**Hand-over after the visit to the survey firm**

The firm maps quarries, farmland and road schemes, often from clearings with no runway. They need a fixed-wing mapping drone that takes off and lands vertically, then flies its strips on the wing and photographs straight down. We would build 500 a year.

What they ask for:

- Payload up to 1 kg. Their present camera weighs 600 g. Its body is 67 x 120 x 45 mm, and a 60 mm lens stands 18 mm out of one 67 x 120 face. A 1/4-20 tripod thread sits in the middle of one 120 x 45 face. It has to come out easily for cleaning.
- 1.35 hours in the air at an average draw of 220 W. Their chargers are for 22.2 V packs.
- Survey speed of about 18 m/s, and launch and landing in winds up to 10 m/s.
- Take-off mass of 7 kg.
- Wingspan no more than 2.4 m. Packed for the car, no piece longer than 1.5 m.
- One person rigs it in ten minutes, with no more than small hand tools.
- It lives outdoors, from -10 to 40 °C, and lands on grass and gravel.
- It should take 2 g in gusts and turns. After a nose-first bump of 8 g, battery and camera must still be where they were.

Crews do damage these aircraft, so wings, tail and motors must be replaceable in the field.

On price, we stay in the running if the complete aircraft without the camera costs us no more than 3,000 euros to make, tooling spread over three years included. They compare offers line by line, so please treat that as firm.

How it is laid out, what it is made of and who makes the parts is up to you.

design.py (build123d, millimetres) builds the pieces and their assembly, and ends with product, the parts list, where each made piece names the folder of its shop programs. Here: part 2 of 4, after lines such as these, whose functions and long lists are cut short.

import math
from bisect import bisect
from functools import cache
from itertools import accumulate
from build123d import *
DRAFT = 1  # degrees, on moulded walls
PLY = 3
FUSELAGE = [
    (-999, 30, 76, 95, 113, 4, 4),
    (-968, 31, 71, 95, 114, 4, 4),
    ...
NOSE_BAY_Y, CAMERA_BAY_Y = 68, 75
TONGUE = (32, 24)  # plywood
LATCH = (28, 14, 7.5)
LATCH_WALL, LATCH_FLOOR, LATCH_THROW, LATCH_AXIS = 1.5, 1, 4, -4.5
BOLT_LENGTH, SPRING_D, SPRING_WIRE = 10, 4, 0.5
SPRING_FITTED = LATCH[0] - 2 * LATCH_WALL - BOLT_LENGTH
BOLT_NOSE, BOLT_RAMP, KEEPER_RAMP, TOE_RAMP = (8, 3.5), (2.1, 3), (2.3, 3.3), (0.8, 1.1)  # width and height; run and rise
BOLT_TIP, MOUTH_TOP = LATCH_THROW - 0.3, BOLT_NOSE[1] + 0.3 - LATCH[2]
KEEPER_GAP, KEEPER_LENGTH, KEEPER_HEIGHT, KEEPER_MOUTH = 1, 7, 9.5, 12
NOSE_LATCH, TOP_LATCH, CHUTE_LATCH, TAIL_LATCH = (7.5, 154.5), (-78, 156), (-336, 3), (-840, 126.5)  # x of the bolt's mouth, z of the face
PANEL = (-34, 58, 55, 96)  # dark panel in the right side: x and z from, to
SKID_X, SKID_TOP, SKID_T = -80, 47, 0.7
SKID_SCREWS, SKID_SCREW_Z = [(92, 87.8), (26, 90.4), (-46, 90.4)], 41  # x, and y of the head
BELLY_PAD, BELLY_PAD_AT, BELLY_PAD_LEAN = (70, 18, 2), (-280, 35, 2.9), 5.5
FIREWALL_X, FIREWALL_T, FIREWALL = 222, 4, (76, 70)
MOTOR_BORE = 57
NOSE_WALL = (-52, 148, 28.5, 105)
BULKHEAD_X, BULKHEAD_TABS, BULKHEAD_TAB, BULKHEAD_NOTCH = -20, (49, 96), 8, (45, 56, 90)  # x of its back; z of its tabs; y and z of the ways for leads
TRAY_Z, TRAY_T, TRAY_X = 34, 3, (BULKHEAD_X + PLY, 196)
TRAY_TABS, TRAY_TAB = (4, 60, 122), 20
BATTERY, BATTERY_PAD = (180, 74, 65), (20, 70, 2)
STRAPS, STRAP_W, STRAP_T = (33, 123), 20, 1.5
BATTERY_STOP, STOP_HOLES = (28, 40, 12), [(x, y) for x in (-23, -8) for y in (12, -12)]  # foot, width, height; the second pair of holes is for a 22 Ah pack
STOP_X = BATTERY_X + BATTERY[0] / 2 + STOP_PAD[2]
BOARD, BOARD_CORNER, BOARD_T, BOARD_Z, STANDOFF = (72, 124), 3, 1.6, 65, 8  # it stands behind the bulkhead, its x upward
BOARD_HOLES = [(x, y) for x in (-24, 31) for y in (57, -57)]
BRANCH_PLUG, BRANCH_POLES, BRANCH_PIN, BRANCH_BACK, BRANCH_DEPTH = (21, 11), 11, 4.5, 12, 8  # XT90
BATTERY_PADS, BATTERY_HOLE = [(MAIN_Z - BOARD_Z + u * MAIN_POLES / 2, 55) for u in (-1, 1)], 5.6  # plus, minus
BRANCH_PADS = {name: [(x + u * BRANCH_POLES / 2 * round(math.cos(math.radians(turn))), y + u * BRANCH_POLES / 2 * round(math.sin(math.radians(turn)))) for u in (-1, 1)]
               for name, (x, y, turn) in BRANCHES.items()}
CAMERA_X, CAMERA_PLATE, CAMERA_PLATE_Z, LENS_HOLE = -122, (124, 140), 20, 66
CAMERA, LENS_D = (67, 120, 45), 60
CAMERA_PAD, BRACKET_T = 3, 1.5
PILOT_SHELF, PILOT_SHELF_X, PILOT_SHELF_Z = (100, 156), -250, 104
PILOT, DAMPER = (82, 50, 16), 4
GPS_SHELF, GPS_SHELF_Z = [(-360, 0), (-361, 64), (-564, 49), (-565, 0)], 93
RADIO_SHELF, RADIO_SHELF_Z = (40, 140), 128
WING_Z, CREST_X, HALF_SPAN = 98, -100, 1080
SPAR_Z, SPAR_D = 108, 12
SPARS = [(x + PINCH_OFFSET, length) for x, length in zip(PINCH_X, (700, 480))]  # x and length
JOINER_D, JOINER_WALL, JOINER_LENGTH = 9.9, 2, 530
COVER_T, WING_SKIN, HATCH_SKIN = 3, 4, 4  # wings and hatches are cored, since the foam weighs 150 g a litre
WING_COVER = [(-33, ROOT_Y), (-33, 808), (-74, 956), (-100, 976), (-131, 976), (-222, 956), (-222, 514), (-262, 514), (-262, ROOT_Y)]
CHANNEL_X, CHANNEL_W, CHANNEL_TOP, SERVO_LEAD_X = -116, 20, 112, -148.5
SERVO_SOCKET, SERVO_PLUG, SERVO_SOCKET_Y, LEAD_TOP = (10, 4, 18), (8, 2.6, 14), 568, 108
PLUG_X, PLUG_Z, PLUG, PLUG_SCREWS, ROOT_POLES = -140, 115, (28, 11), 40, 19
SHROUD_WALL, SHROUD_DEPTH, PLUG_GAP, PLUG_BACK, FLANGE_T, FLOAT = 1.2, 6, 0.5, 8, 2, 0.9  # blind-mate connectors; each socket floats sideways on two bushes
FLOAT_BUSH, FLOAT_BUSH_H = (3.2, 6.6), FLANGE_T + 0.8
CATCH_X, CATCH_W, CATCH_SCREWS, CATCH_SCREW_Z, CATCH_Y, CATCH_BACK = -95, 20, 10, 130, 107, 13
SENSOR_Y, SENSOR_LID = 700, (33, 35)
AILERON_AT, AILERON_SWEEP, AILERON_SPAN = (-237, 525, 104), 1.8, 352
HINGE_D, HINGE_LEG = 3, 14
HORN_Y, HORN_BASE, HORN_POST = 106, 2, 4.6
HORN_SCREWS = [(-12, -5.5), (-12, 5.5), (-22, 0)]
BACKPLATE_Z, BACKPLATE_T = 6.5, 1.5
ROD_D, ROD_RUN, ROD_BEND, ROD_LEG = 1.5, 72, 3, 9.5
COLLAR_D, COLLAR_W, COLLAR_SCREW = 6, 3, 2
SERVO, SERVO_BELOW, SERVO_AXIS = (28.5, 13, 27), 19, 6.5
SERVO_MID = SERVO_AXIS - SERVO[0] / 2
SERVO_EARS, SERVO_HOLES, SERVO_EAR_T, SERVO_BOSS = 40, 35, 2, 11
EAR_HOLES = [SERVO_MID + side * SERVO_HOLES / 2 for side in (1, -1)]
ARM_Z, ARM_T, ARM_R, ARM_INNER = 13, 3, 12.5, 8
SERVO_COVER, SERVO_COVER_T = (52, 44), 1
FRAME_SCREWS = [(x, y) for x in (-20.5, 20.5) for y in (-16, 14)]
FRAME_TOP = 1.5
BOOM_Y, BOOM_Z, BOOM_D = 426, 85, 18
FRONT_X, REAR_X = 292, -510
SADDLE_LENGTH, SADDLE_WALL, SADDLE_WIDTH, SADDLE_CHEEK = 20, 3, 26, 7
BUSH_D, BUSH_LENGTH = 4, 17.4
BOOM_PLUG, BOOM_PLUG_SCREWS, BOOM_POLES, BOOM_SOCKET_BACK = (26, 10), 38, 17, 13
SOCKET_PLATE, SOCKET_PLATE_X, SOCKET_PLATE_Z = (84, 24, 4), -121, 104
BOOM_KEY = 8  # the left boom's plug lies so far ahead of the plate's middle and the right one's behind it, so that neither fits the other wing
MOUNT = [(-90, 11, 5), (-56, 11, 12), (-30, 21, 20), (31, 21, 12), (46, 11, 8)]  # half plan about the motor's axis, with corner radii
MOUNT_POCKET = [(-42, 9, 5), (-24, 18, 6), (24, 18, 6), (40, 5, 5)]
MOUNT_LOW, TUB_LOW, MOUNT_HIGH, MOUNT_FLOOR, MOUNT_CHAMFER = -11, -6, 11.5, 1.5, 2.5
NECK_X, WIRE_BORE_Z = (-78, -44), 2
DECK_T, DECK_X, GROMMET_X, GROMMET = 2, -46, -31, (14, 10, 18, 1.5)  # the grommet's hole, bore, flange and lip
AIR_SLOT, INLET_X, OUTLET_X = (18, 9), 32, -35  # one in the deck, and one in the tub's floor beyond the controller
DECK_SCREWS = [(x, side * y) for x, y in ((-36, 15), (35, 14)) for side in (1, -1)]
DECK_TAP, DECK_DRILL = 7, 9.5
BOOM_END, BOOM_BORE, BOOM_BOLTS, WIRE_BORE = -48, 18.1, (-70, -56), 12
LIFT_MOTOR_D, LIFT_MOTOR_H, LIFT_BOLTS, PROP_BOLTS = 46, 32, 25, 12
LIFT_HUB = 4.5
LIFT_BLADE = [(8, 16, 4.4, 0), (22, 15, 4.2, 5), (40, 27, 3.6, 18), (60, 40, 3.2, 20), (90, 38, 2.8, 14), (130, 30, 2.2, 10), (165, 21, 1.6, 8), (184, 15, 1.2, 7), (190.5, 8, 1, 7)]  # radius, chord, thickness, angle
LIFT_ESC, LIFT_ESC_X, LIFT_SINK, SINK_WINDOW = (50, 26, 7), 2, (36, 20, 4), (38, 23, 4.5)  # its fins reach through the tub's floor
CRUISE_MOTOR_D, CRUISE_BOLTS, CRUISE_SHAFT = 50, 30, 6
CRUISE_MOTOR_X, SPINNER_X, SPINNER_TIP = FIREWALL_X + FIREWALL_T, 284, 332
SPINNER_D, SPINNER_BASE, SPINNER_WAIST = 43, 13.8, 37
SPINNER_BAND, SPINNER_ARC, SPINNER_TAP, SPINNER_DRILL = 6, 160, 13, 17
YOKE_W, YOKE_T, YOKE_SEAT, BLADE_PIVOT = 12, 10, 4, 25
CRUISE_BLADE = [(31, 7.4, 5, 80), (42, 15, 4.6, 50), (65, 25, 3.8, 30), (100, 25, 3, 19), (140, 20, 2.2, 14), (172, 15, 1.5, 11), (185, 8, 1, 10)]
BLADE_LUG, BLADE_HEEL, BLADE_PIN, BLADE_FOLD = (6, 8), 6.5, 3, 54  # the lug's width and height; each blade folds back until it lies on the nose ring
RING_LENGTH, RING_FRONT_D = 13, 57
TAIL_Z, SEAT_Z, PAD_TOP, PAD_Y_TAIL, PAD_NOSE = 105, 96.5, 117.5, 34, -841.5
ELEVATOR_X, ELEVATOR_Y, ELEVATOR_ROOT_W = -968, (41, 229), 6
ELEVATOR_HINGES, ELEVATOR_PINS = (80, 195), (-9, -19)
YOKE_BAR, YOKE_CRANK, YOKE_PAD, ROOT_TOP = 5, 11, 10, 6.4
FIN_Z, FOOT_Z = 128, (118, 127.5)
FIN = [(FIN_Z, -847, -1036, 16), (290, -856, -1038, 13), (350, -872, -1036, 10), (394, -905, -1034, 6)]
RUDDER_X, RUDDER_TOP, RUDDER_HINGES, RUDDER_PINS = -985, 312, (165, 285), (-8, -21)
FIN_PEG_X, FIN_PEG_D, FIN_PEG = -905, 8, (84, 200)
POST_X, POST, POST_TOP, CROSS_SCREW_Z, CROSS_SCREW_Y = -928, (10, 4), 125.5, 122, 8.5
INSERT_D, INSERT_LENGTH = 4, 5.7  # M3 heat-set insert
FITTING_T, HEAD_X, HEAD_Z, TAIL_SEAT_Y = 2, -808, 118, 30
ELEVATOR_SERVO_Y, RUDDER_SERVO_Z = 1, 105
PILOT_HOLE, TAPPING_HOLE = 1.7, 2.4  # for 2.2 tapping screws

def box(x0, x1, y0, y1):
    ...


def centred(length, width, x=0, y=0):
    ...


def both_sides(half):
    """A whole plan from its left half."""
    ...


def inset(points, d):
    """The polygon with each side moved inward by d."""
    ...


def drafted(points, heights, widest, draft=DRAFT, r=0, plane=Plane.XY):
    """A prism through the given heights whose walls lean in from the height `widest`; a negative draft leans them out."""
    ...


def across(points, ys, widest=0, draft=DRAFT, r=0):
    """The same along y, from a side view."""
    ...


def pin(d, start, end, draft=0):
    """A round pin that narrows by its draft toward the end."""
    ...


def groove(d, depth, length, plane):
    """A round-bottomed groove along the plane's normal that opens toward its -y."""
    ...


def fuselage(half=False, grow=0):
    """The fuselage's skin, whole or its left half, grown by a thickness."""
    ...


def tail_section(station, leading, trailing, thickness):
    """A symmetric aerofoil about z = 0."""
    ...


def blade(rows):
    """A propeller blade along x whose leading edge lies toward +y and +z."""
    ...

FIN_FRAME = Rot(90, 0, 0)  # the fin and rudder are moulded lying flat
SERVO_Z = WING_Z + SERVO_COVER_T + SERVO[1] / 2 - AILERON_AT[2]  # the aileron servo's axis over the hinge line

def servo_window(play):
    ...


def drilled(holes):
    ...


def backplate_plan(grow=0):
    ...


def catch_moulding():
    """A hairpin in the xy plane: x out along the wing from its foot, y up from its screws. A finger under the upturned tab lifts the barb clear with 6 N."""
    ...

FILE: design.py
def catch_holes():
    return [(Vector(0, 0, side * CATCH_SCREWS / 2), Vector(1, 0, 0), PILOT_HOLE, 5.5) for side in (1, -1)]


def make_wing_catch():
    with BuildPart() as catch:
        add(catch_moulding())
        add(drilled(catch_holes()), mode=Mode.SUBTRACT)
    return catch.part


def latch_mouth():
    return drafted(centred(4, BOLT_NOSE[0] + 0.4, -1), (-LATCH[2] - 1, MOUTH_TOP), MOUTH_TOP, -DRAFT)


def make_latch_case():
    length, width, height = LATCH
    inside = box(-length + LATCH_WALL, -LATCH_WALL, -width / 2 + LATCH_WALL, width / 2 - LATCH_WALL)
    stop = -LATCH_WALL - BOLT_LENGTH - LATCH_THROW
    with BuildPart() as case:
        add(drafted(box(-length, 0, -width / 2, width / 2), (-height, 0), -height, r=1.5))
        add(drafted(inside, (-height - 1, -LATCH_WALL), -LATCH_WALL, -DRAFT), mode=Mode.SUBTRACT)
        for side in (1, -1):  # guide the spring and stop the bolt
            add(drafted(box(-length + 1, stop, side * (SPRING_D / 2 + 0.3), side * (SPRING_D / 2 + 1.5)), (-height, -1), -1, 0.6))
        add(latch_mouth(), mode=Mode.SUBTRACT)
        with BuildSketch(Plane.XY.offset(-LATCH_WALL)):
            with Locations((-7 - LATCH_THROW / 2, 0)):
                RectangleRounded(6 + LATCH_THROW + 1, 6, 0.8)
        extrude(amount=LATCH_WALL, mode=Mode.SUBTRACT)
    return case.part


def latch_bolt(nose):
    """nose: the corners of its side view, back from the tip and up from the underside."""
    low, half = -LATCH[2] + 0.1, LATCH[1] / 2 - LATCH_WALL - 0.2
    body = box(-LATCH_WALL - BOLT_LENGTH, -LATCH_WALL, -half, half)
    with BuildPart() as bolt:
        add(drafted(body, (low, -LATCH_WALL - 0.2), low, 0.6))
        side = [(-3, low), *((BOLT_TIP - u, low + v) for u, v in nose), (-3, low + BOLT_NOSE[1])]
        add(across(side, (-5, 5), draft=0) & drafted(centred(20, BOLT_NOSE[0]), (low, 0), low, 0.6))
        add(drafted(centred(6, 5.6, -7), (-2, 1.5), -2, 3, 1))  # thumb knob
        add([drafted(inset(body, 2), (low - 1, -LATCH_WALL - 2.2), low, 2, 0.8), drafted(centred(2.6, 2.2, -7), (low, -0.2), -LATCH_WALL, 2, 0.5)], mode=Mode.SUBTRACT)  # cored
    return bolt.part


def make_latch_bolt():
    """Its ramp rides down the keeper's as the hatch shuts; the two overlap by 1.7 when they meet."""
    run, rise = BOLT_RAMP
    return latch_bolt([(run, 0), (0, rise), (0, BOLT_NOSE[1])])


def make_tail_bolt():
    """Its ramp faces up, and the fin rib's toe pushes it back as the tail comes down."""
    run, rise = BOLT_RAMP
    return latch_bolt([(0, 0), (0, BOLT_NOSE[1] - rise), (run, BOLT_NOSE[1])])


def make_latch_floor():
    with BuildPart() as floor:
        with BuildSketch():
            RectangleRounded(LATCH[0], LATCH[1], 1.5)
        extrude(amount=LATCH_FLOOR)
    return floor.part


def make_latch_spring():
    with BuildPart() as spring:
        with BuildSketch():
            Circle(SPRING_D / 2)
            Circle(SPRING_D / 2 - SPRING_WIRE, mode=Mode.SUBTRACT)
        extrude(amount=SPRING_FITTED)
    return spring.part


def keeper_socket():
    return drafted(box(-KEEPER_MOUTH / 2, KEEPER_MOUTH / 2, -KEEPER_HEIGHT - 1, MOUTH_TOP), (-1, KEEPER_LENGTH - 1.5), 0, r=0.5)


def keeper_ramp():
    """As wide as the socket, 2 a side more than the bolt."""
    run, rise = KEEPER_RAMP
    ramp = [(-rise, 0), (-rise, -1), (1, -1), (1, run + run / rise)]
    return drafted(ramp, (-KEEPER_MOUTH, KEEPER_MOUTH), 0, 0, plane=Plane.YZ) & drafted(centred(KEEPER_MOUTH, 12), (-1, 4), 0)


def make_latch_keeper():
    """The bolt enters along z; y points out of the skin."""
    with BuildPart() as keeper:
        add(drafted(box(-12, 12, -KEEPER_HEIGHT, 0), (0, KEEPER_LENGTH), 0, 0.6, 0.8))
        add([keeper_socket(), keeper_ramp()], mode=Mode.SUBTRACT)
        for plan in (box(side * 7.8, side * 10.4, 1.7 - KEEPER_HEIGHT, -1.8) for side in (1, -1)):  # cored
            add(drafted(plan, (-1, KEEPER_LENGTH - 1.5), 0, r=0.5), mode=Mode.SUBTRACT)
    return keeper.part


def make_nose_ring():
    base, front, bore = FUSELAGE[-1][1], RING_FRONT_D / 2, CRUISE_MOTOR_D / 2 + 1.3
    top, spigot = RING_LENGTH - 1.5, MOTOR_BORE / 2 - 0.1
    side = [(bore, -4), (spigot - 0.4, -4), (spigot, 0), (base - 1.5, 0), (base - 2, 3), (bore + 1.2, top), (bore, top)]
    with BuildPart() as ring:
        with BuildSketch(Plane.XZ):
            with BuildLine():
                Polyline((front, RING_LENGTH), (bore, RING_LENGTH), (bore, RING_LENGTH - 2), (base - 3, 3), (base - 2.4, 0), (base, 0))
                RadiusArc((base, 0), (front, RING_LENGTH), -40)
            make_face()
        revolve(axis=Axis.Z)
        with PolarLocations(0, 4, 45):  # ribs that centre it in the nose
            add(across(side, (-1, 1), draft=0) & drafted(box(bore + 0.1, base, -0.8, 0.8), (-4, top), top, 0.6))
    return ring.part


def make_side_panel():
    x0, x1, z0, z1 = PANEL
    plan = centred(x1 - x0 - 0.4, z1 - z0 - 0.4)
    with BuildPart() as panel:
        add(drafted(plan, (0, 2), 0, r=2))
        add(drafted(inset(plan, 5), (-6, 0), 0, 2, 2))  # collar
        add(drafted(inset(plan, 6.5), (-7, 0), 0, -DRAFT, 1), mode=Mode.SUBTRACT)
        with BuildSketch():
            with Locations((17, -11.5)):
                SlotOverall(36, 3)  # lets the cooling air out
        extrude(amount=2, mode=Mode.SUBTRACT)
    return panel.part


def saddle_bore():
    """The fork's gap, which a slide forms from below."""
    return groove(BOOM_D + 0.2, 40, SADDLE_LENGTH + 1, Plane((-SADDLE_LENGTH / 2 - 0.5, 0, 0), x_dir=(0, 1, 0), z_dir=(1, 0, 0)))


def make_boom_saddle():
    """A sleeve for the spar, over a fork from which the boom drops once its bolt is out."""
    rise, outer = SPAR_Z - BOOM_Z, BOOM_D / 2 + SADDLE_WALL
    with BuildPart() as saddle:
        with BuildSketch(Plane.YZ):
            with BuildLine():
                ThreePointArc((outer, 0), (0, outer), (-outer, 0))
                Polyline((-outer, 0), (-outer, -outer), (outer, -outer), (outer, 0))
            make_face()
        extrude(amount=SADDLE_LENGTH, both=True)
        add(across(box(-SADDLE_LENGTH / 2, SADDLE_LENGTH / 2, -SADDLE_CHEEK, 20), (-20, 0, 20)), mode=Mode.INTERSECT)
        add(across(box(-7, 7, outer - 2, rise - 5), (-2, 2), draft=0))
        add(across(box(-2, 2, outer - 4, rise - 7), (-8, 0, 8)))
        for side in (1, -1):
            add([pin(SPAR_D + 2 * SADDLE_WALL, (0, 0, rise), (0, side * SADDLE_WIDTH / 2, rise), DRAFT), pin(8.4, (0, 0, 0), (0, side * (outer + 0.5), 0), DRAFT)])
        add([pin(SPAR_D + 0.34, (0, side * SADDLE_WIDTH / 2, rise), (0, 0, rise), 0.6) for side in (1, -1)], mode=Mode.SUBTRACT)
        add([saddle_bore(), pin(3.4, (0, -20, 0), (0, 20, 0))], mode=Mode.SUBTRACT)
    return saddle.part


def make_servo_frame():
    """Open below."""
    depth, half = SERVO[1], SERVO[0] / 2 + 0.1
    ribs = [box(side * half, side * (half + 1.5), *span) for side in (1, -1) for span in ((-SERVO_BELOW + 6, -0.1), (SERVO_EAR_T + 0.1, 8))] + [centred(16, 1.5, 0, -SERVO_BELOW - 0.85)]
    with BuildPart() as frame:
        with BuildSketch(Plane.XY.offset(depth)):
            with Locations((0, -1)):
                RectangleRounded(SERVO_COVER[0] - 1, SERVO_COVER[1], 3)
        extrude(amount=FRAME_TOP)
        add([drafted(rib, (0, depth), depth, 0.6) for rib in ribs])
        add([pin(4.8, (x, y, depth), (x, y, 0), 0.7) for x, y in FRAME_SCREWS])
        add([pin(PILOT_HOLE + 0.1, (x, y, 0), (x, y, depth), 0.5) for x, y in FRAME_SCREWS], mode=Mode.SUBTRACT)
    return frame.part


HORN_SEAT = WING_Z - AILERON_AT[2]


def horn_moulding():
    """About the aileron's hinge line."""
    low = HORN_SEAT - HORN_BASE
    side = [(-20, low), (3, low), (2.9, -ARM_R - 1.5), (1.2, -ARM_R - 3), (-3, -ARM_R - 3)]
    with BuildPart() as horn:
        add(drafted(backplate_plan(), (low, HORN_SEAT), low, r=2))
        add(across(side, (-2, 2), draft=0) & drafted(centred(60, ARM_T), (low - 9, low), low))
        add([pin(HORN_POST, (x, y, HORN_SEAT), (x, y, BACKPLATE_Z), 0.6) for x, y in HORN_SCREWS])
        add([pin(PILOT_HOLE + 0.1, (x, y, BACKPLATE_Z), (x, y, HORN_SEAT), 0.5) for x, y in HORN_SCREWS], mode=Mode.SUBTRACT)
    return horn.part


def horn_holes():
    return [(Vector(0, ARM_T / 2, -ARM_R), Vector(0, -1, 0), ROD_D + 0.1, 4.5)]


def make_aileron_horn():
    with BuildPart() as horn:
        add(horn_moulding())
        add(drilled(horn_holes()), mode=Mode.SUBTRACT)
    return horn.part


def make_horn_backplate():
    with BuildPart() as plate:
        with BuildSketch() as plan:
            Polygon(*backplate_plan(), align=None)
            fillet(plan.vertices(), 2)
            with Locations(*HORN_SCREWS):
                Circle(TAPPING_HOLE / 2, mode=Mode.SUBTRACT)
        extrude(amount=BACKPLATE_T)
    return plate.part


def fitting_moulding():
    """Seat of the tailplane and frame of both tail servos; only its head shows."""
    low, half = SEAT_Z - FITTING_T, SERVO[1] / 2 + 0.15
    side = [(HEAD_X, HEAD_Z), (PAD_NOSE + 0.9, HEAD_Z), (PAD_NOSE + 0.2, SEAT_Z), (-997, SEAT_Z), (-997, low), (PAD_NOSE + 2.2, low), (PAD_NOSE + 2.8, HEAD_Z - FITTING_T), (HEAD_X, HEAD_Z - FITTING_T)]
    plan = both_sides([(HEAD_X + 1, 17), (-816, 23), (-860, 24), (-940, 27), (-965, 30), (-998, 29.5)])
    floor = TAIL_Z + SERVO_AXIS - SERVO[0]
    with BuildPart() as fitting:
        add(across(side, (-35, 35), draft=0))
        add(drafted(plan, (low - 1, HEAD_Z + 1), low), mode=Mode.INTERSECT)
        add([drafted(centred(*POST, POST_X), (SEAT_Z - 1, POST_TOP), SEAT_Z, 0.6, 1), pin(FIN_PEG_D + 4.4, (FIN_PEG_X, 0, low), (FIN_PEG_X, 0, FIN_PEG[0] - 1.5), DRAFT)])
        add(drafted(box(ELEVATOR_X - half - 1.7, ELEVATOR_X + half + 1.7, -13, ELEVATOR_SERVO_Y), (floor - 1.6, low), low, 0.6))  # cradle of the elevator servo
        add(drafted(box(ELEVATOR_X - 3, ELEVATOR_X + 3, -4.8, ELEVATOR_SERVO_Y - 0.15), (floor - 6, floor - 1), floor - 1, 0.6))
        for y in EAR_HOLES:  # posts of the rudder servo
            add(drafted(centred(6, 5.2, RUDDER_X, y), (SEAT_Z - 1, RUDDER_SERVO_Z), SEAT_Z, 0.6, 1))
            add(pin(PILOT_HOLE, (RUDDER_X, y, RUDDER_SERVO_Z - 7), (RUDDER_X, y, RUDDER_SERVO_Z)), mode=Mode.SUBTRACT)
        add([elevator_well(), drafted(centred(2 * half, SERVO[0] + 0.3, RUDDER_X, SERVO_MID), (low - 1, SEAT_Z + 1), low, 0),
             pin(FIN_PEG_D + 0.4, (FIN_PEG_X, 0, SEAT_Z), (FIN_PEG_X, 0, FIN_PEG[0]), 0.6)], mode=Mode.SUBTRACT)
    return fitting.part


def elevator_well():
    floor, half = TAIL_Z + SERVO_AXIS - SERVO[0], SERVO[1] / 2 + 0.1
    return drafted(box(ELEVATOR_X - half, ELEVATOR_X + half, ELEVATOR_SERVO_Y - SERVO_BELOW - 0.2, ELEVATOR_SERVO_Y + SERVO_BOSS + 0.5), (floor, SEAT_Z + 1), floor, -0.6)


def fitting_holes():
    return [(Vector(POST_X, POST[1] / 2, CROSS_SCREW_Z), Vector(0, -1, 0), 3.3, 8), (Vector(ELEVATOR_X, ELEVATOR_SERVO_Y, TAIL_Z + EAR_HOLES[1]), Vector(0, -1, 0), PILOT_HOLE, 6)]


def make_tail_fitting():
    with BuildPart() as fitting:
        add(fitting_moulding())
        add(drilled(fitting_holes()), mode=Mode.SUBTRACT)
    return fitting.part


def fin_peg_bore():
    return pin(FIN_PEG_D + 0.37, (FIN_PEG_X, 0, PAD_TOP - 1), (FIN_PEG_X, 0, FIN_Z + 1), 0.6)


TOE_X = TAIL_LATCH[0] - BOLT_TIP + 1.8  # the bolt laps the toe by 1.8


def toe_ramp():
    """The chamfer under the toe, which meets the bolt's ramp."""
    run, rise = TOE_RAMP
    return across([(TOE_X - run, PAD_TOP), (TOE_X - run, PAD_TOP - 1), (TOE_X, PAD_TOP - 1), (TOE_X, PAD_TOP + rise)], (-5, 5), draft=0)


def fin_rib_moulding():
    _, leading, trailing, thickness = FIN[0]
    end, roof = RUDDER_X + 6.5, FIN_Z - 1.6

    def shoe(levels):
        return FIN_FRAME * Solid.make_loft([tail_section(z, leading + grow, trailing + short, thickness + 2 * grow) for z, grow, short in levels], ruled=True)
    with BuildPart() as rib:
        add(shoe([(PAD_TOP, 0.6, 0), (FIN_Z, 0.3, 0)]))
        add(drafted(box(end, -800, -20, 20), (PAD_TOP, FIN_Z), PAD_TOP), mode=Mode.INTERSECT)
        add(drafted(box(leading - 6, TOE_X, -5, 5), (PAD_TOP, PAD_TOP + 1.5), PAD_TOP, r=1))  # toe under the latch's bolt
        add(toe_ramp(), mode=Mode.SUBTRACT)
        add([drafted(box(POST_X - 4, POST_X + 4, side * 6, side * (CROSS_SCREW_Y + 0.05)), (PAD_TOP, FIN_Z - 2), PAD_TOP, 0.6) for side in (1, -1)])  # seats of the cross screw and its insert
        add(shoe([(PAD_TOP - 1, -1.1, 12), (roof, -1.4, 12)]) & drafted(box(end + 1.5, -800, -20, 20), (PAD_TOP - 2, FIN_Z), PAD_TOP), mode=Mode.SUBTRACT)  # hollow
        add(pin(FIN_PEG_D + 3.4, (FIN_PEG_X, 0, roof + 0.5), (FIN_PEG_X, 0, PAD_TOP), 0.6))
        add([drafted(box(POST_X - 3.8, POST_X + 3.8, side * 2, side * 7.4), (PAD_TOP, roof + 0.5), roof + 0.5, 0.6) for side in (1, -1)])
        add(fin_peg_bore(), mode=Mode.SUBTRACT)
    return rib.part


def fin_rib_cores():
    """The holes for the cross screw and, opposite, for its insert."""
    def core(d, side, end):
        return pin(d, (POST_X, side * 40, CROSS_SCREW_Z), (POST_X, side * end, CROSS_SCREW_Z))
    return [core(3.3, 1, 1.5), core(3.3, -1, 1.5) + core(INSERT_D, -1, CROSS_SCREW_Y - INSERT_LENGTH - 0.1)]


def make_fin_rib():
    with BuildPart() as rib:
        add(fin_rib_moulding())
        add(fin_rib_cores(), mode=Mode.SUBTRACT)
    return rib.part


def lever(r0, r1, length):
    """The outline of a lever that points to -x."""
    lean = math.asin((r0 - r1) / length)
    u, v = math.sin(lean), math.cos(lean)
    a, b, c, d = (-r0 * u, r0 * v), (-r0 * u, -r0 * v), (-length - r1 * u, -r1 * v), (-length - r1 * u, r1 * v)
    return Wire([Edge.make_three_point_arc(a, (r0, 0), b), Edge.make_line(b, c), Edge.make_three_point_arc(c, (-length - r1, 0), d), Edge.make_line(d, a)])


def make_rudder_foot():
    """About the hinge line; its socket drops over the servo's arm."""
    height = FOOT_Z[1] - FOOT_Z[0]
    with BuildPart() as foot:
        add(Solid.make_loft([lever(5.7, 3.4, 24), Pos(0, 0, height) * lever(5.5, 3.2, 24)], ruled=True))
        add(Solid.make_loft([lever(4.14, 2.94, ARM_R), Pos(0, 0, height - 2) * lever(4.05, 2.85, ARM_R)], ruled=True), mode=Mode.SUBTRACT)
        add(Solid.make_loft([Pos(-18.8, 0, 0) * lever(2.1, 1.8, 5), Pos(-18.8, 0, height - 2) * lever(1.95, 1.65, 5)], ruled=True), mode=Mode.SUBTRACT)
        add([pin(2.5, (x, 0, height), (x, 0, height + 12), 0.6) for x in RUDDER_PINS])  # glued into the rudder
    return foot.part


def elevator_root_moulding():
    """About the hinge line, lying flat; its step comes down on the yoke's pad, and a screw draws the two together."""
    seat, wall = YOKE_BAR / 2, -YOKE_PAD / 2 - 0.5
    with BuildPart() as root:
        with BuildSketch():
            Polygon((6.4, seat), (6.4, 4.6), (4.6, ROOT_TOP), (-6, ROOT_TOP), (-40, 1.6), (-40, -1.6), (wall - 1.5, -5.3), (wall, -3), (wall, seat), align=None)
            with Locations(*[(x, 0) for x in ELEVATOR_PINS]):
                Circle(1.025, mode=Mode.SUBTRACT)
        extrude(amount=ELEVATOR_ROOT_W / 2, both=True)
        for way in (1, -1):  # cored from both sides
            add([drafted(plan, (way * 0.8, way * 4), way * 0.8, -DRAFT, 0.5) for plan in (centred(4.6, 5.4, -14), [(-21.7, 2.1), (-30, 1.2), (-30, -1.2), (-21.7, -2.1)])], mode=Mode.SUBTRACT)
    return root.part


def elevator_root_holes():
    return [(Vector(0, ROOT_TOP, 0), Vector(0, -1, 0), 2.4, 6)]


def make_elevator_root():
    with BuildPart() as root:
        add(elevator_root_moulding())
        add(drilled(elevator_root_holes()), mode=Mode.SUBTRACT)
    return root.part


def make_belly_skid():
    with BuildPart() as skid:
        add(fuselage(grow=SKID_T))
        with Locations((SKID_X, 0, SKID_TOP)):
            Box(400, 300, 100, align=(Align.MIN, Align.CENTER, Align.MAX), mode=Mode.INTERSECT)
        add(fuselage(), mode=Mode.SUBTRACT)
        add(drilled(skid_holes()), mode=Mode.SUBTRACT)
    return skid.part


def skid_holes():
    return [(Vector(x, side * y, SKID_SCREW_Z), Vector(0, -side, 0), 3.3, 5) for x, y in SKID_SCREWS for side in (1, -1)]


# ---------------------------------------------------------------- metal

def cornered(half):
    """A symmetric plan from rows of x, y and corner radius."""
    rows = half + [(x, -y, r) for x, y, r in half[::-1]]
    face = Face(Wire.make_polygon([row[:2] for row in rows[::-1]]))
    for x, y, r in rows:
        face = face.fillet_2d(r, [face.vertices().sort_by_distance((x, y, 0))[0]])
    return face


def bevelled(half, low):
    """A prism of such a plan, chamfered round its bottom."""
    with BuildPart() as prism:
        with BuildSketch(Plane.XY.offset(low)):
            add(cornered(half))
        extrude(amount=MOUNT_HIGH - low)
        chamfer(prism.edges().group_by(Axis.Z)[0], MOUNT_CHAMFER)
    return prism.part


def sink_window():
    with BuildSketch() as window:
        with Locations((LIFT_ESC_X, 0)):
            RectangleRounded(*SINK_WINDOW)
    return window.sketch


def tub_outlet():
    """Lets the air out of the tub, and drains it before water reaches the boom."""
    with BuildSketch() as outlet:
        with Locations((OUTLET_X, 0)):
            SlotOverall(*AIR_SLOT, rotation=90)
    return outlet.sketch


def make_motor_mount():
    """A tub for the speed controller, bonded and bolted on the boom; the boom's axis is x, the motor's z."""
    neck, rim_z = NECK_X[0], MOUNT_HIGH - DECK_T
    with BuildPart() as mount:
        add(bevelled(MOUNT, MOUNT_LOW))
        split(bisect_by=Plane.YZ.offset(neck))
        add(across(box(NECK_X[1], 60, -20, 0), (-30, 30), draft=0) - bevelled([(-90, MOUNT[3][1], 5), *MOUNT[3:]], TUB_LOW), mode=Mode.SUBTRACT)
        with Locations((DECK_X - 0.2, 0, rim_z)):
            Box(120, 60, DECK_T, align=(Align.MIN, Align.CENTER, Align.MIN), mode=Mode.SUBTRACT)
        with BuildSketch(Plane.XY.offset(TUB_LOW + MOUNT_FLOOR)):
            add(cornered(MOUNT_POCKET))
        extrude(amount=30, mode=Mode.SUBTRACT)
        extrude(sink_window(), amount=TUB_LOW, mode=Mode.SUBTRACT)
        extrude(tub_outlet(), amount=TUB_LOW, mode=Mode.SUBTRACT)
        with Locations(*[(x, y, rim_z) for x, y in DECK_SCREWS]):
            Hole(1.5, DECK_TAP)
            Hole(1.25, DECK_DRILL)
        add([pin(BOOM_BORE, (neck, 0, 0), (BOOM_END, 0, 0)), pin(WIRE_BORE, (neck, 0, WIRE_BORE_Z), (MOUNT_POCKET[0][0] + 3, 0, WIRE_BORE_Z)),
             Solid.make_cone(BOOM_BORE / 2 + 0.4, BOOM_BORE / 2, 0.4, Plane.YZ.offset(neck))], mode=Mode.SUBTRACT)
        with Locations(*[(x, 0) for x in BOOM_BOLTS]):
            Cylinder(1.6, 30, mode=Mode.SUBTRACT)
    return mount.part


def make_motor_deck():
    with BuildPart() as deck:
        with BuildSketch():
            add(cornered(MOUNT))
            with Locations((DECK_X, 0)):
                Rectangle(120, 60, align=(Align.MIN, Align.CENTER), mode=Mode.INTERSECT)
            Circle(5.5, mode=Mode.SUBTRACT)
            with PolarLocations(LIFT_BOLTS / 2, 4, 45):
                Circle(1.7, mode=Mode.SUBTRACT)
            with Locations(*DECK_SCREWS):
                Circle(1.7, mode=Mode.SUBTRACT)
            with Locations((GROMMET_X, 0)):
                Circle(GROMMET[0] / 2, mode=Mode.SUBTRACT)  # for the motor's three leads
            with Locations((INLET_X, 0)):
                SlotOverall(*AIR_SLOT, rotation=90, mode=Mode.SUBTRACT)  # lets the rotor's wash through the tub
        extrude(amount=DECK_T)
    return deck.part


def make_spinner_base():
    with BuildPart() as base:
        with BuildSketch(Plane.XZ):
            Polygon((CRUISE_SHAFT / 2, 0), (SPINNER_D / 2, 0), (SPINNER_D / 2, YOKE_SEAT), (SPINNER_WAIST / 2, SPINNER_BASE), (CRUISE_SHAFT / 2, SPINNER_BASE), align=None)
        revolve(axis=Axis.Z)
        with Locations((0, 0, YOKE_SEAT)):  # keys the propeller's yoke
            Box(60, YOKE_W + 0.1, YOKE_T, align=(Align.CENTER, Align.CENTER, Align.MIN), mode=Mode.SUBTRACT)
    return base.part


CONE_X = SPINNER_X + YOKE_SEAT + YOKE_T
CONE_LENGTH, CONE_TIP = SPINNER_TIP - CONE_X, 1.5


def spinner_holes():
    """For the tommy bar that tightens it."""
    ways = [Vector(side, 0, 0).rotate(Axis.Z, 30) for side in (1, -1)]
    return [(way * (SPINNER_WAIST - 1) / 2 + Vector(0, 0, SPINNER_BAND / 2), -way, 3, 8) for way in ways]


def make_spinner_cone():
    """It is the propeller's nut, which the propeller's drag tightens."""
    with BuildPart() as cone:
        with BuildSketch(Plane.XZ):
            with BuildLine():
                Polyline((CONE_TIP, CONE_LENGTH), (0, CONE_LENGTH), (0, SPINNER_DRILL + 1.5), (2.5, SPINNER_DRILL), (2.5, SPINNER_TAP), (CRUISE_SHAFT / 2, SPINNER_TAP), (CRUISE_SHAFT / 2, 0),
                         (SPINNER_WAIST / 2 - 0.5, 0), (SPINNER_WAIST / 2 - 0.5, SPINNER_BAND))
                RadiusArc((SPINNER_WAIST / 2 - 0.5, SPINNER_BAND), (CONE_TIP, CONE_LENGTH), -SPINNER_ARC)
            make_face()
        revolve(axis=Axis.Z)
        add(drilled(spinner_holes()), mode=Mode.SUBTRACT)
    return cone.part


YOKE_LEFT, ROOT_MID = ELEVATOR_SERVO_Y + ARM_Z + ARM_T, ELEVATOR_Y[0] - ELEVATOR_ROOT_W / 2


def yoke_plan():
    """A crank round the servo, with a pad at each end for an elevator's root."""
    h, left, right, tip = YOKE_BAR / 2, YOKE_LEFT, ELEVATOR_SERVO_Y - SERVO_BELOW - 1, ELEVATOR_Y[0] - 0.5
    with BuildSketch() as plan:
        Polygon((-h, tip), (-h, left + YOKE_BAR), (-ARM_R - 3, left + YOKE_BAR), (-ARM_R - 3, left), (YOKE_CRANK - h, left), (YOKE_CRANK - h, right), (-h, right), (-h, -tip), (h, -tip),
                (h, right - YOKE_BAR), (YOKE_CRANK + h, right - YOKE_BAR), (YOKE_CRANK + h, left + YOKE_BAR), (h, left + YOKE_BAR), (h, tip), align=None)
        with Locations((0, ROOT_MID), (0, -ROOT_MID)):
            Rectangle(YOKE_PAD, 2 * (tip - ROOT_MID))
        fillet(plan.vertices(), 0.8)
    return plan.sketch


def yoke_holes():
    return [(Vector(-r, YOKE_LEFT + YOKE_BAR, 0), Vector(0, -1, 0), 2.2, YOKE_BAR + 1.5) for r in (ARM_INNER, ARM_R)]


def yoke_threads(d=2):
    return [(Vector(0, side * ROOT_MID, YOKE_BAR / 2), Vector(0, 0, -1), d, YOKE_BAR + 3) for side in (1, -1)]


def make_elevator_yoke():
    with BuildPart() as yoke:
        extrude(yoke_plan(), amount=YOKE_BAR / 2, both=True)
        add(drilled(yoke_holes() + yoke_threads()), mode=Mode.SUBTRACT)
    return yoke.part


ROD_LENGTH = math.hypot(ROD_RUN, SERVO_Z)


def make_pushrod():
    with BuildPart() as rod:
        with BuildLine() as path:
            FilletPolyline((0, -ROD_LEG), (0, 0), (ROD_LENGTH, 0), (ROD_LENGTH, -ROD_LEG), radius=ROD_BEND)
        with BuildSketch(Plane((0, -ROD_LEG, 0), z_dir=(0, 1, 0))):
            Circle(ROD_D / 2)
        sweep(path=path.line)
    return rod.part


BRACKET, BRACKET_R, BRACKET_HOLES = (20, 40, 36), 1.5, [(-13, 12), (-13, -12)]  # foot, width, height
CAMERA_Z = CAMERA_PLATE_Z + PLY + CAMERA_PAD
TRIPOD_Z, TRIPOD_HOLE = CAMERA_PAD + CAMERA[2] / 2, 6.6

def bracket_of(size, holes):
    """A bent angle whose foot points to -x."""
    foot, width, height = size
    with BuildPart() as bracket:
        with BuildSketch(Plane.XZ) as side:
            Polygon((0, 0), (0, height), (-BRACKET_T, height), (-BRACKET_T, BRACKET_T), (-foot, BRACKET_T), (-foot, 0), align=None)
            fillet(side.vertices().sort_by_distance((0, 0, 0))[0], BRACKET_R + BRACKET_T)
            fillet(side.vertices().sort_by_distance((-BRACKET_T, BRACKET_T, 0))[0], BRACKET_R)
        extrude(amount=width / 2, both=True)
        with Locations(*holes):
            Cylinder(1.7, 6, mode=Mode.SUBTRACT)
    return bracket.part


def make_camera_bracket():
    with BuildPart() as bracket:
        add(bracket_of(BRACKET, BRACKET_HOLES))
        add(pin(TRIPOD_HOLE, (1, 0, TRIPOD_Z), (-3, 0, TRIPOD_Z)), mode=Mode.SUBTRACT)  # 1/4-20 UNC tripod screw, ISO 1222
    return bracket.part


def make_battery_stop():
    """Keeps the pack from sliding forward."""
    return bracket_of(BATTERY_STOP, STOP_HOLES)



def plate(sketch, thickness=PLY):
    with BuildPart() as piece:
        extrude(sketch.sketch, amount=thickness, dir=(0, 0, 1))
    return piece.part


def make_firewall():
    with BuildSketch() as plan:
        RectangleRounded(*FIREWALL, 8)
        Circle(6, mode=Mode.SUBTRACT)
        with PolarLocations(CRUISE_BOLTS / 2, 4, 45):
            Circle(2.25, mode=Mode.SUBTRACT)
        with PolarLocations(23, 4):  # for the leads and the cooling air
            SlotOverall(16, 9, rotation=90, mode=Mode.SUBTRACT)
    return plate(plan, FIREWALL_T)


def make_nose_wall():
    x0, x1, z0, z1 = NOSE_WALL
    notch = SPARS[0][0] + JOINER_D  # the front joiner passes over this corner
    with BuildSketch() as side:
        Polygon((x0, z0), (x1, z0), (x1, z1), (notch, z1), (notch, SPAR_Z - JOINER_D), (x0, SPAR_Z - JOINER_D), align=None)
        with Locations(*[(x, TRAY_Z) for x in TRAY_TABS]):  # the tray's tabs lie in these, and the bulkhead's in the next
            Rectangle(TRAY_TAB + 0.4, TRAY_T + 0.3, align=(Align.CENTER, Align.MIN), mode=Mode.SUBTRACT)
        with Locations(*[(BULKHEAD_X + PLY / 2, z) for z in BULKHEAD_TABS]):
            Rectangle(PLY + 0.3, BULKHEAD_TAB + 0.3, mode=Mode.SUBTRACT)
        with Locations((22, (PANEL[2] + PANEL[3]) / 2)):
            RectangleRounded(62, 40, 6, mode=Mode.SUBTRACT)
        with Locations(*[(x, SKID_SCREW_Z) for x, _ in SKID_SCREWS]):
            Circle(1.7, mode=Mode.SUBTRACT)
    return plate(side)


def make_battery_bulkhead():
    """The pack's rear stop, which carries the power board on its back; x is the aircraft's y, and y its z."""
    inner, (waist, low, high) = NOSE_BAY_Y - PLY, BULKHEAD_NOTCH
    with BuildSketch() as plan:
        Polygon(*box(-inner, inner, TRAY_Z - 2, NOSE_WALL[3] - 2), align=None)
        with Locations(*[(0, z) for z in BULKHEAD_TABS]):
            Rectangle(2 * NOSE_BAY_Y - 0.2, BULKHEAD_TAB)
        with Locations(*[(side * inner, (low + high) / 2) for side in (1, -1)]):
            RectangleRounded(2 * (inner - waist), high - low, 4, mode=Mode.SUBTRACT)
        with Locations(*[(y, BOARD_Z + x) for x, y in BOARD_HOLES]):
            Circle(1.7, mode=Mode.SUBTRACT)
    return plate(plan)


def make_battery_pad(size=BATTERY_PAD):
    with BuildSketch() as plan:
        RectangleRounded(*size[:2], 3)
    return plate(plan, size[2])


def socket_plate_blank():
    with BuildSketch() as plan:
        RectangleRounded(*SOCKET_PLATE[:2], 2)
        with Locations((BOOM_KEY, 0)):
            RectangleRounded(BOOM_PLUG[0] + 2 * FLOAT, BOOM_PLUG[1] + 2 * FLOAT, 1, mode=Mode.SUBTRACT)
    return plate(plan, SOCKET_PLATE[2])


def socket_plate_holes():
    return [(Vector(BOOM_KEY + side * BOOM_PLUG_SCREWS / 2, 0, 0), Vector(0, 0, 1), PILOT_HOLE, SOCKET_PLATE[2] + 1.5) for side in (1, -1)]


def make_socket_plate():
    """Carries a boom's socket; turned end for end, it serves the right wing."""
    with BuildPart() as carrier:
        add(socket_plate_blank())
        add(drilled(socket_plate_holes()), mode=Mode.SUBTRACT)
    return carrier.part


STOP_INSERTS = [(STOP_X - x, y) for x, y in STOP_HOLES[:2]]
STRAP_Y, STRAP_SLOT = BATTERY[1] / 2 + 2, (STRAP_W + 6, 5)
TRAY_WINDOWS = [(3, 24, 108), (78, 52, 108), (160, 36, 40)]  # x, length, width; the front one is narrow, since the strips beside it carry the battery stop


def tray_plan():
    inner = NOSE_BAY_Y - PLY
    with BuildSketch() as plan:
        Polygon(*both_sides([(TRAY_X[0], inner), (NOSE_WALL[1], inner), (TRAY_X[1], 26)])[::-1], align=None)
        with Locations(*[(x, 0) for x in TRAY_TABS]):
            Rectangle(TRAY_TAB, 2 * NOSE_BAY_Y - 0.2)
        with Locations(*[(x + u * (TRAY_TAB / 2 + 2.2), v * inner) for x in TRAY_TABS for u in (1, -1) for v in (1, -1)]):
            Circle(2.2, mode=Mode.SUBTRACT)  # reliefs beside the tabs
    return plan.sketch


def make_battery_tray():
    with BuildSketch() as plan:
        add(tray_plan())
        with Locations(*[(x, side * STRAP_Y) for x in STRAPS for side in (1, -1)]):
            SlotOverall(*STRAP_SLOT, mode=Mode.SUBTRACT)
        for x, length, width in TRAY_WINDOWS:
            with Locations((x, 0)):
                RectangleRounded(length, width, 6, mode=Mode.SUBTRACT)
        with Locations(*STOP_INSERTS):
            Circle(INSERT_D / 2, mode=Mode.SUBTRACT)
    return plate(plan, TRAY_T)


def make_camera_plate():
    with BuildSketch() as plan:
        RectangleRounded(*CAMERA_PLATE, 3)
        Circle(LENS_HOLE / 2, mode=Mode.SUBTRACT)
        with Locations((46, 0)):
            RectangleRounded(16, 112, 6, mode=Mode.SUBTRACT)
        with Locations((-46, 41), (-46, -41)):
            RectangleRounded(16, 30, 6, mode=Mode.SUBTRACT)
        with Locations(*[(x - CAMERA[0] / 2, y) for x, y in BRACKET_HOLES]):
            Circle(1.7, mode=Mode.SUBTRACT)
    return plate(plan)


def make_camera_pad():
    with BuildSketch() as plan:
        RectangleRounded(CAMERA[0] - 5, 22, 3)
    return plate(plan, CAMERA_PAD)


def make_autopilot_shelf():
    with BuildSketch() as plan:
        RectangleRounded(*PILOT_SHELF, 3)
        with Locations((0, 48), (0, -48)):
            RectangleRounded(80, 38, 6, mode=Mode.SUBTRACT)
        RectangleRounded(PILOT[0] - 30, PILOT[1] - 26, 4, mode=Mode.SUBTRACT)
    return plate(plan)


def make_autopilot_damper():
    with BuildSketch() as plan:
        RectangleRounded(PILOT[0] - 4, PILOT[1] - 4, 4)
        RectangleRounded(PILOT[0] - 30, PILOT[1] - 26, 4, mode=Mode.SUBTRACT)
    return plate(plan, DAMPER)


def make_gps_shelf():
    with BuildSketch() as plan:
        Polygon(*both_sides(GPS_SHELF), align=None)
        for x, y, length, width in ((-458, 0, 96, 90), (-385, 35, 34, 34), (-385, -35, 34, 34), (-535, 34, 42, 14), (-535, -34, 42, 14)):
            with Locations((x, y)):
                RectangleRounded(length, width, 6, mode=Mode.SUBTRACT)
    return plate(plan)


def make_radio_shelf():
    with BuildSketch() as plan:
        RectangleRounded(*RADIO_SHELF, 3)
        Circle(3.25, mode=Mode.SUBTRACT)  # SMA bulkhead socket
    return plate(plan)


def make_hatch_tongue():
    with BuildSketch() as plan:
        RectangleRounded(*TONGUE, 6)
    return plate(plan)


def make_wing_cover():
    """Turned over, it serves the other wing."""
    with BuildSketch() as plan:
        Polygon(*WING_COVER, align=None)
        Polygon(*servo_window(1), align=None, mode=Mode.SUBTRACT)
        with Locations(*[(x, BOOM_Y) for x, _ in SPARS]):
            Rectangle(SADDLE_LENGTH + 4, SADDLE_WIDTH + 2, mode=Mode.SUBTRACT)
        with Locations((SOCKET_PLATE_X, BOOM_Y)):
            RectangleRounded(BOOM_PLUG_SCREWS + 2 * BOOM_KEY + 13, BOOM_PLUG[1] + 4, 2, mode=Mode.SUBTRACT)
        with Locations((CHANNEL_X, SENSOR_Y)):
            RectangleRounded(SENSOR_LID[0] + 1, SENSOR_LID[1] + 1, 3.5, mode=Mode.SUBTRACT)
    return plate(plan, COVER_T)


def make_sensor_lid():
    with BuildSketch() as plan:
        RectangleRounded(*SENSOR_LID, 3)
    return plate(plan, COVER_T)


def make_servo_cover():
    with BuildSketch() as plan:
        with Locations((0, -1)):
            RectangleRounded(*SERVO_COVER, 3)
        with Locations((0, ARM_Z + ARM_T / 2)):
            RectangleRounded(31, ARM_T + 2, 1, mode=Mode.SUBTRACT)
        with Locations(*FRAME_SCREWS):
            Circle(1.5, mode=Mode.SUBTRACT)
    return plate(plan, SERVO_COVER_T)


def make_belly_pad():
    with BuildSketch() as plan:
        RectangleRounded(*BELLY_PAD[:2], 6)
    return plate(plan, BELLY_PAD[2])


def make_power_board():
    with BuildSketch() as plan:
        RectangleRounded(*BOARD, BOARD_CORNER)
        with Locations(*BOARD_HOLES):
            Circle(1.6, mode=Mode.SUBTRACT)
        with Locations(*BATTERY_PADS):
            Circle(BATTERY_HOLE / 2, mode=Mode.SUBTRACT)  # for leads of 8 AWG
        with Locations(*[pole for poles in BRANCH_PADS.values() for pole in poles]):
            Circle(BRANCH_PIN / 2, mode=Mode.SUBTRACT)
    return plate(plan, BOARD_T)


# ---------------------------------------------------------------- bought

DOWN = (Align.CENTER, Align.CENTER, Align.MAX)
UP = (Align.CENTER, Align.CENTER, Align.MIN)


def make_tube(d, length, wall=1):
    with BuildPart() as tube:
        with BuildSketch():
            Circle(d / 2)
            if wall:
                Circle(d / 2 - wall, mode=Mode.SUBTRACT)
        extrude(amount=length)
    return tube.part


def make_boom(side):
    """Roll-wrapped carbon tube, ordered cut and drilled."""
    with BuildPart() as boom:
        add(pin(BOOM_D, (REAR_X - BOOM_END, 0, 0), (FRONT_X + BOOM_END, 0, 0)))
        add(pin(BOOM_D - 2, (REAR_X, 0, 0), (FRONT_X, 0, 0)), mode=Mode.SUBTRACT)
        with Locations(*[(x, 0) for bolt in BOOM_BOLTS for x in (FRONT_X + bolt, REAR_X - bolt)]):
            Cylinder(BUSH_D / 2 + 0.05, 30, mode=Mode.SUBTRACT)
        add([pin(BUSH_D + 0.1, (x, -20, 0), (x, 20, 0)) for x, _ in SPARS], mode=Mode.SUBTRACT)
        with BuildSketch():
            with Locations((SOCKET_PLATE_X + side * BOOM_KEY, 0)):
                RectangleRounded(BOOM_PLUG[0] + 0.2, BOOM_PLUG[1] + 0.2, 1.5)
        extrude(amount=BOOM_D, mode=Mode.SUBTRACT)
    return boom.part


def make_motor_base(d, height, bolts, thread):
    with BuildPart() as base:
        with BuildSketch():
            Circle(d / 2 - 2)
            with PolarLocations(d / 2 - 1, 4):
                Circle(d * 0.17, mode=Mode.SUBTRACT)
        extrude(amount=6)
        Cylinder(7, height, align=UP)  # bearing tube
        Cylinder(4.1, height, align=UP, mode=Mode.SUBTRACT)
        with PolarLocations(bolts / 2, 4, 45):
            Cylinder(thread / 2, 6, align=UP, mode=Mode.SUBTRACT)
    return base.part


def make_motor_windings(d, height):
    with BuildPart() as windings:
        with BuildSketch(Plane.XY.offset(6.5)):
            Circle(d / 2 - 2.6)
            Circle(7, mode=Mode.SUBTRACT)
            with PolarLocations(d * 0.4, 12):
                Rectangle(d * 0.26, 1.6, mode=Mode.SUBTRACT)
        extrude(amount=height - 6.5)
    return windings.part


def motor_bell(d, height, seat):
    with BuildPart() as bell:
        with BuildSketch(Plane.XY.offset(6.4)):
            Circle(d / 2)
        extrude(amount=height - 4)
        chamfer(bell.edges().group_by(Axis.Z)[-1], 1.2)
        Cylinder(d / 2 - 2.3, height + 0.4, align=UP, mode=Mode.SUBTRACT)
        with BuildSketch(Plane.XY.offset(height)):
            with PolarLocations(d * 0.33, 6):
                RectangleRounded(d * 0.2, d * 0.23, 2)  # air windows
        extrude(amount=4, mode=Mode.SUBTRACT)
        with Locations((0, 0, 0.5)):
            Cylinder(4, height, align=UP)  # shaft
        with Locations((0, 0, height + 1)):
            Cylinder(9, seat - height - 1, align=UP)
    return bell.part


LIFT_STACK, CRUISE_STACK, CRUISE_SEAT = 23, 47, SPINNER_X - CRUISE_MOTOR_X
CRUISE_THREAD = (CRUISE_SEAT + YOKE_SEAT + YOKE_T - 2, CRUISE_SEAT + YOKE_SEAT + YOKE_T + 10)


def make_lift_bell():
    with BuildPart() as bell:
        add(motor_bell(LIFT_MOTOR_D, LIFT_STACK, LIFT_MOTOR_H))
        with Locations((0, 0, LIFT_MOTOR_H)):
            Cylinder(1.98, 4, align=UP)
            with GridLocations(PROP_BOLTS, 1, 2, 1):
                Hole(1.5, 7)
    return bell.part


def make_cruise_bell():
    with BuildPart() as bell:
        add(motor_bell(CRUISE_MOTOR_D, CRUISE_STACK, CRUISE_SEAT))
        with Locations((0, 0, CRUISE_SEAT)):
            Cylinder(CRUISE_SHAFT / 2 - 0.02, CRUISE_THREAD[0] - CRUISE_SEAT, align=UP)
        with Locations((0, 0, CRUISE_THREAD[0])):
            Cylinder(CRUISE_SHAFT / 2, CRUISE_THREAD[1] - CRUISE_THREAD[0], align=UP)
    return bell.part


def make_lift_propeller(hand):
    """hand = 1 lifts when it turns anticlockwise, seen from above."""
    with BuildPart() as propeller:
        with BuildSketch():
            SlotOverall(34, 17)
        extrude(amount=LIFT_HUB)
        with Locations((0, 0, LIFT_HUB / 2)):
            with PolarLocations(0, 2):
                add(blade(LIFT_BLADE))
        Cylinder(2, 20, mode=Mode.SUBTRACT)
        with GridLocations(PROP_BOLTS, 1, 2, 1):
            Cylinder(1.55, 20, mode=Mode.SUBTRACT)
        if hand < 0:
            mirror(about=Plane.XZ, mode=Mode.REPLACE)
    return propeller.part


def make_cruise_yoke():
    """The folding propeller's middle: a fork and a pin at each end, and a floor on which the open blade's heel lies."""
    width, lug = BLADE_LUG
    fork = BLADE_PIVOT - math.hypot(BLADE_HEEL, lug / 2) - 0.3
    with BuildPart() as yoke:
        with BuildSketch(Plane.XZ):
            with Locations((0, YOKE_T / 2)):
                SlotOverall(2 * BLADE_PIVOT + YOKE_T, YOKE_T)
        extrude(amount=YOKE_W / 2, both=True)
        with Locations((0, 0, YOKE_T / 2)):
            with PolarLocations(0, 2):
                add(across([(fork, -lug / 2), (BLADE_PIVOT - lug / 2, -lug / 2), (BLADE_PIVOT - lug / 2, -10), (40, -10), (40, 10), (fork, 10)], (-width / 2 - 0.1, width / 2 + 0.1), draft=0), mode=Mode.SUBTRACT)
                add([pin(BLADE_PIN, (BLADE_PIVOT, -YOKE_W / 2, 0), (BLADE_PIVOT, YOKE_W / 2, 0)), *(pin(5.5, (BLADE_PIVOT, side * YOKE_W / 2, 0), (BLADE_PIVOT, side * (YOKE_W / 2 + 2), 0)) for side in (1, -1))])
        Cylinder(CRUISE_SHAFT / 2 + 0.02, 40, mode=Mode.SUBTRACT)
    return yoke.part


def make_cruise_blade():
    """About its pin, which lies along y."""
    width, lug = BLADE_LUG
    with BuildPart() as folding:
        add(Pos(-BLADE_PIVOT, 0, 0) * blade(CRUISE_BLADE))
        add(across(box(-BLADE_HEEL, 7, -lug / 2, lug / 2), (-width / 2, width / 2), draft=0, r=0.8))
        add(pin(BLADE_PIN + 0.08, (0, -width, 0), (0, width, 0)), mode=Mode.SUBTRACT)
    return folding.part


def make_servo_case():
    length, width, height = SERVO
    with BuildPart() as case:
        with BuildSketch(Plane.XY.offset(-SERVO_BELOW)):
            with Locations((SERVO_MID, 0)):
                RectangleRounded(length, width, 0.8)
        extrude(amount=height)
        with BuildSketch():
            with Locations((SERVO_MID, 0)):
                RectangleRounded(SERVO_EARS, width, 1)
            with Locations(*[(x, 0) for x in EAR_HOLES]):
                Circle(TAPPING_HOLE / 2, mode=Mode.SUBTRACT)
        extrude(amount=SERVO_EAR_T)
        Cylinder(5.8, SERVO_BOSS, align=UP)
        with Locations((0, 0, SERVO_BOSS)):
            Hole(2.55, 6)
    return case.part


def make_servo_output(hole):
    """The splined shaft with its arm, which points to -x."""
    with BuildPart() as output:
        with Locations((0, 0, SERVO_BOSS - 5.9)):
            Cylinder(2.5, 7, align=UP)
        with Locations((0, 0, SERVO_BOSS + 0.1)):
            Cylinder(3.9, ARM_Z - SERVO_BOSS, align=UP)
        with BuildSketch(Plane.XY.offset(ARM_Z)):
            add(Face(lever(4, 2.8, ARM_R)))
            with Locations((-ARM_INNER, 0), (-ARM_R, 0)):
                Circle(hole / 2, mode=Mode.SUBTRACT)
        extrude(amount=ARM_T)
    return output.part


def make_hinge_fork():
    """The fixed half of a pinned nylon hinge; its pin lies on y."""
    with BuildPart() as fork:
        with BuildSketch(Plane.XZ):
            with Locations((HINGE_LEG / 2, 0)):
                SlotOverall(HINGE_LEG + 2.4, 2.4)
        extrude(amount=2, both=True)
        add(pin(HINGE_D, (-2, 0, 0), (HINGE_LEG, 0, 0)), mode=Mode.INTERSECT)
        add(pin(HINGE_D, (2.2, 0, 0), (HINGE_LEG, 0, 0)))
        Box(4, 1.1, 4, mode=Mode.SUBTRACT)
        add(pin(1, (0, -0.8, 0), (0, 0.8, 0)))
    return fork.part


def make_hinge_eye():
    with BuildPart() as eye:
        with BuildSketch(Plane.XZ):
            with Locations((-2, 0)):
                SlotOverall(6.4, 2.4)
            Circle(0.53, mode=Mode.SUBTRACT)
        extrude(amount=0.5, both=True)
        add(pin(HINGE_D, (-2.2, 0, 0), (-HINGE_LEG, 0, 0)))
    return eye.part


def contacts(poles, d, rows=0):
    """Two power contacts, with a square of signal pins between them."""
    with BuildSketch() as pins:
        with GridLocations(poles, 1, 2, 1):
            Circle(d / 2)
        if rows:
            with GridLocations(2.4, 2.4, rows, rows):
                Circle(0.5)
    return pins.sketch


def keyed(size, by):
    """The outline of a connector's nose, which two cut corners let in one way only."""
    x, y, cut = size[0] / 2, size[1] / 2, size[1] / 4
    return inset([(-x, -y), (x - cut, -y), (x, cut - y), (x, y - cut), (x - cut, y), (-x, y)], by)


def make_plug(size, back, depth, *pins):
    """The male half: its pins end inside a shroud with a flared mouth, whose floor is z = 0."""
    with BuildPart() as plug:
        add(drafted(centred(*size), (-back, depth), 0, 0, 1.5))
        add([drafted(keyed(size, SHROUD_WALL), (0, depth), 0, 0), drafted(keyed(size, SHROUD_WALL), (depth - 0.7, depth), depth - 0.7, -45)], mode=Mode.SUBTRACT)
        extrude(contacts(*pins), amount=depth - 1.5)
    return plug.part


def make_socket(size, back, depth, *pins):
    """The female half: its chamfered nose stands on z = 0, and is led into the shroud before its sprung contacts close on the pins."""
    length, nose = depth + PLUG_GAP - 0.1, keyed(size, SHROUD_WALL + 0.05)
    with BuildPart() as socket:
        add(drafted(centred(*size), (-back, 0), 0, 0, 1.5))
        add([drafted(nose, (0, length - 0.8), 0, 0), drafted(nose, (length - 0.8, length), length - 0.8, 45)])
        extrude(contacts(*pins), amount=length, mode=Mode.SUBTRACT)
    return socket.part


def flanged(half, screws, width, hole):
    with BuildPart() as connector:
        add(half)
        with BuildSketch():
            RectangleRounded(screws + 9, width, 2)
            with GridLocations(screws, 1, 2, 1):
                Circle(hole / 2, mode=Mode.SUBTRACT)
        extrude(amount=-FLANGE_T)
    return connector.part


def make_root_plug():
    return flanged(make_plug(PLUG, PLUG_BACK, SHROUD_DEPTH, ROOT_POLES, 4, 3), PLUG_SCREWS, PLUG[1], TAPPING_HOLE)


def make_root_socket():
    return flanged(make_socket(PLUG, PLUG_BACK, SHROUD_DEPTH, ROOT_POLES, 4, 3), PLUG_SCREWS, PLUG[1], FLOAT_BUSH[0] + 2 * FLOAT)


def make_boom_plug():
    return make_plug(BOOM_PLUG, PLUG_BACK, SHROUD_DEPTH, BOOM_POLES, 4, 2)


def make_boom_socket():
    return flanged(make_socket(BOOM_PLUG, BOOM_SOCKET_BACK, SHROUD_DEPTH, BOOM_POLES, 4, 2), BOOM_PLUG_SCREWS, BOOM_PLUG[1], FLOAT_BUSH[0] + 2 * FLOAT)


def make_float_bush():
    """It takes the screw's load, and its rim keeps the socket's flange without gripping it."""
    shank, head = FLOAT_BUSH
    with BuildPart() as bush:
        Cylinder(shank / 2, FLOAT_BUSH_H, align=UP)
        with Locations((0, 0, FLOAT_BUSH_H)):
            Cylinder(head / 2, 0.7, align=DOWN)
        Cylinder(TAPPING_HOLE / 2, FLOAT_BUSH_H, align=UP, mode=Mode.SUBTRACT)
    return bush.part


def make_servo_socket():
    """Its mouth is at z = 0."""
    with BuildPart() as socket:
        Box(*SERVO_SOCKET, align=DOWN)
        Box(SERVO_PLUG[0] + 0.1, SERVO_PLUG[1] + 0.1, SERVO_PLUG[2] / 2, align=DOWN, mode=Mode.SUBTRACT)
    return socket.part


def make_servo_plug():
    with BuildPart() as plug:
        add(drafted(keyed(SERVO_PLUG, 0), (-SERVO_PLUG[2] / 2, SERVO_PLUG[2] / 2), 0, 0))
    return plug.part


def make_motor_socket():
    """A sleeved bullet socket; its mouth is at z = 0."""
    with BuildPart() as socket:
        Box(*MOTOR_SOCKET, align=DOWN)
        Cylinder(MOTOR_BULLET / 2, 10, align=DOWN, mode=Mode.SUBTRACT)
    return socket.part


def make_motor_plug():
    d, length = MOTOR_GRIP
    with BuildPart() as plug:
        Cylinder(d / 2, length, align=UP)
        Cylinder(MOTOR_BULLET / 2, 9, align=DOWN)
    return plug.part


def make_grommet():
    """Its tapered lip is pushed through the deck."""
    hole, bore, flange, lip = GROMMET
    face = DECK_T / 2
    with BuildPart() as grommet:
        with BuildSketch(Plane.XZ):
            Polygon((bore / 2, face + lip), (bore / 2, -face - lip), (hole / 2 - 0.4, -face - lip), (hole / 2 + 0.7, -face), (hole / 2, -face), (hole / 2, face), (flange / 2, face), (flange / 2 - 0.8, face + lip), align=None)
        revolve(axis=Axis.Z)
    return grommet.part


def make_rod_collar():
    with BuildPart() as collar:
        add(make_tube(COLLAR_D, COLLAR_W, (COLLAR_D - ROD_D - 0.1) / 2))
        add(pin(COLLAR_SCREW, (0, 0, COLLAR_W / 2), (COLLAR_D, 0, COLLAR_W / 2)), mode=Mode.SUBTRACT)
    return collar.part


def make_set_screw(d, length):
    with BuildPart() as screw:
        Cylinder(d / 2, length, align=DOWN)
        chamfer(screw.edges().group_by(Axis.Z)[0], 0.12 * d)
        with BuildSketch():
            RegularPolygon(0.225 * d, 6, major_radius=False)
        extrude(amount=-0.39 * length, mode=Mode.SUBTRACT)
    return screw.part


def make_block(size, r=2, sockets=()):
    """A cased unit on z = 0, with plain sockets (x, y, length, width) in its top."""
    with BuildPart() as unit:
        with BuildSketch():
            RectangleRounded(*size[:2], r)
        extrude(amount=size[2])
        chamfer(unit.edges().group_by(Axis.Z)[-1], min(r / 2, 1.5))
        for x, y, length, width in sockets:
            with Locations((x, y, size[2])):
                Box(length, width, 4, align=DOWN, mode=Mode.SUBTRACT)
    return unit.part


def make_speed_controller(size):
    length, width, height = size
    with BuildPart() as controller:
        add(make_block(size))
        with Locations((0, 0, height)):
            with GridLocations(1, 3.5, 1, 6):
                Box(length - 14, 1.8, 2.5, align=DOWN, mode=Mode.SUBTRACT)  # between the fins
    return controller.part


def make_lift_controller():
    """Its heat plate lies on z = 0, with the fins below."""
    length, width, height = LIFT_SINK
    with BuildPart() as controller:
        add(make_block(LIFT_ESC))
        with BuildSketch():
            RectangleRounded(length, width, 2.5)
            with GridLocations(1, 3.5, 1, 5):
                Rectangle(length, 2, mode=Mode.SUBTRACT)
        extrude(amount=-height)
    return controller.part


def make_telemetry_radio():
    """Its socket faces aft."""
    with BuildPart() as radio:
        add(make_block(RADIO))
        with Locations((-RADIO[0] / 2, RADIO_PORT, RADIO[2] / 2)):
            Box(8, 10, 4.5, mode=Mode.SUBTRACT)
    return radio.part


def make_strap():
    width, height = BATTERY[1], BATTERY[2] + BATTERY_PAD[2] + TRAY_T
    with BuildPart() as strap:
        with BuildSketch(Plane.YZ):
            RectangleRounded(width + 2 * STRAP_T, height + 2 * STRAP_T, 2)
            Rectangle(width, height, mode=Mode.SUBTRACT)
        extrude(amount=STRAP_W / 2, both=True)
    return strap.part
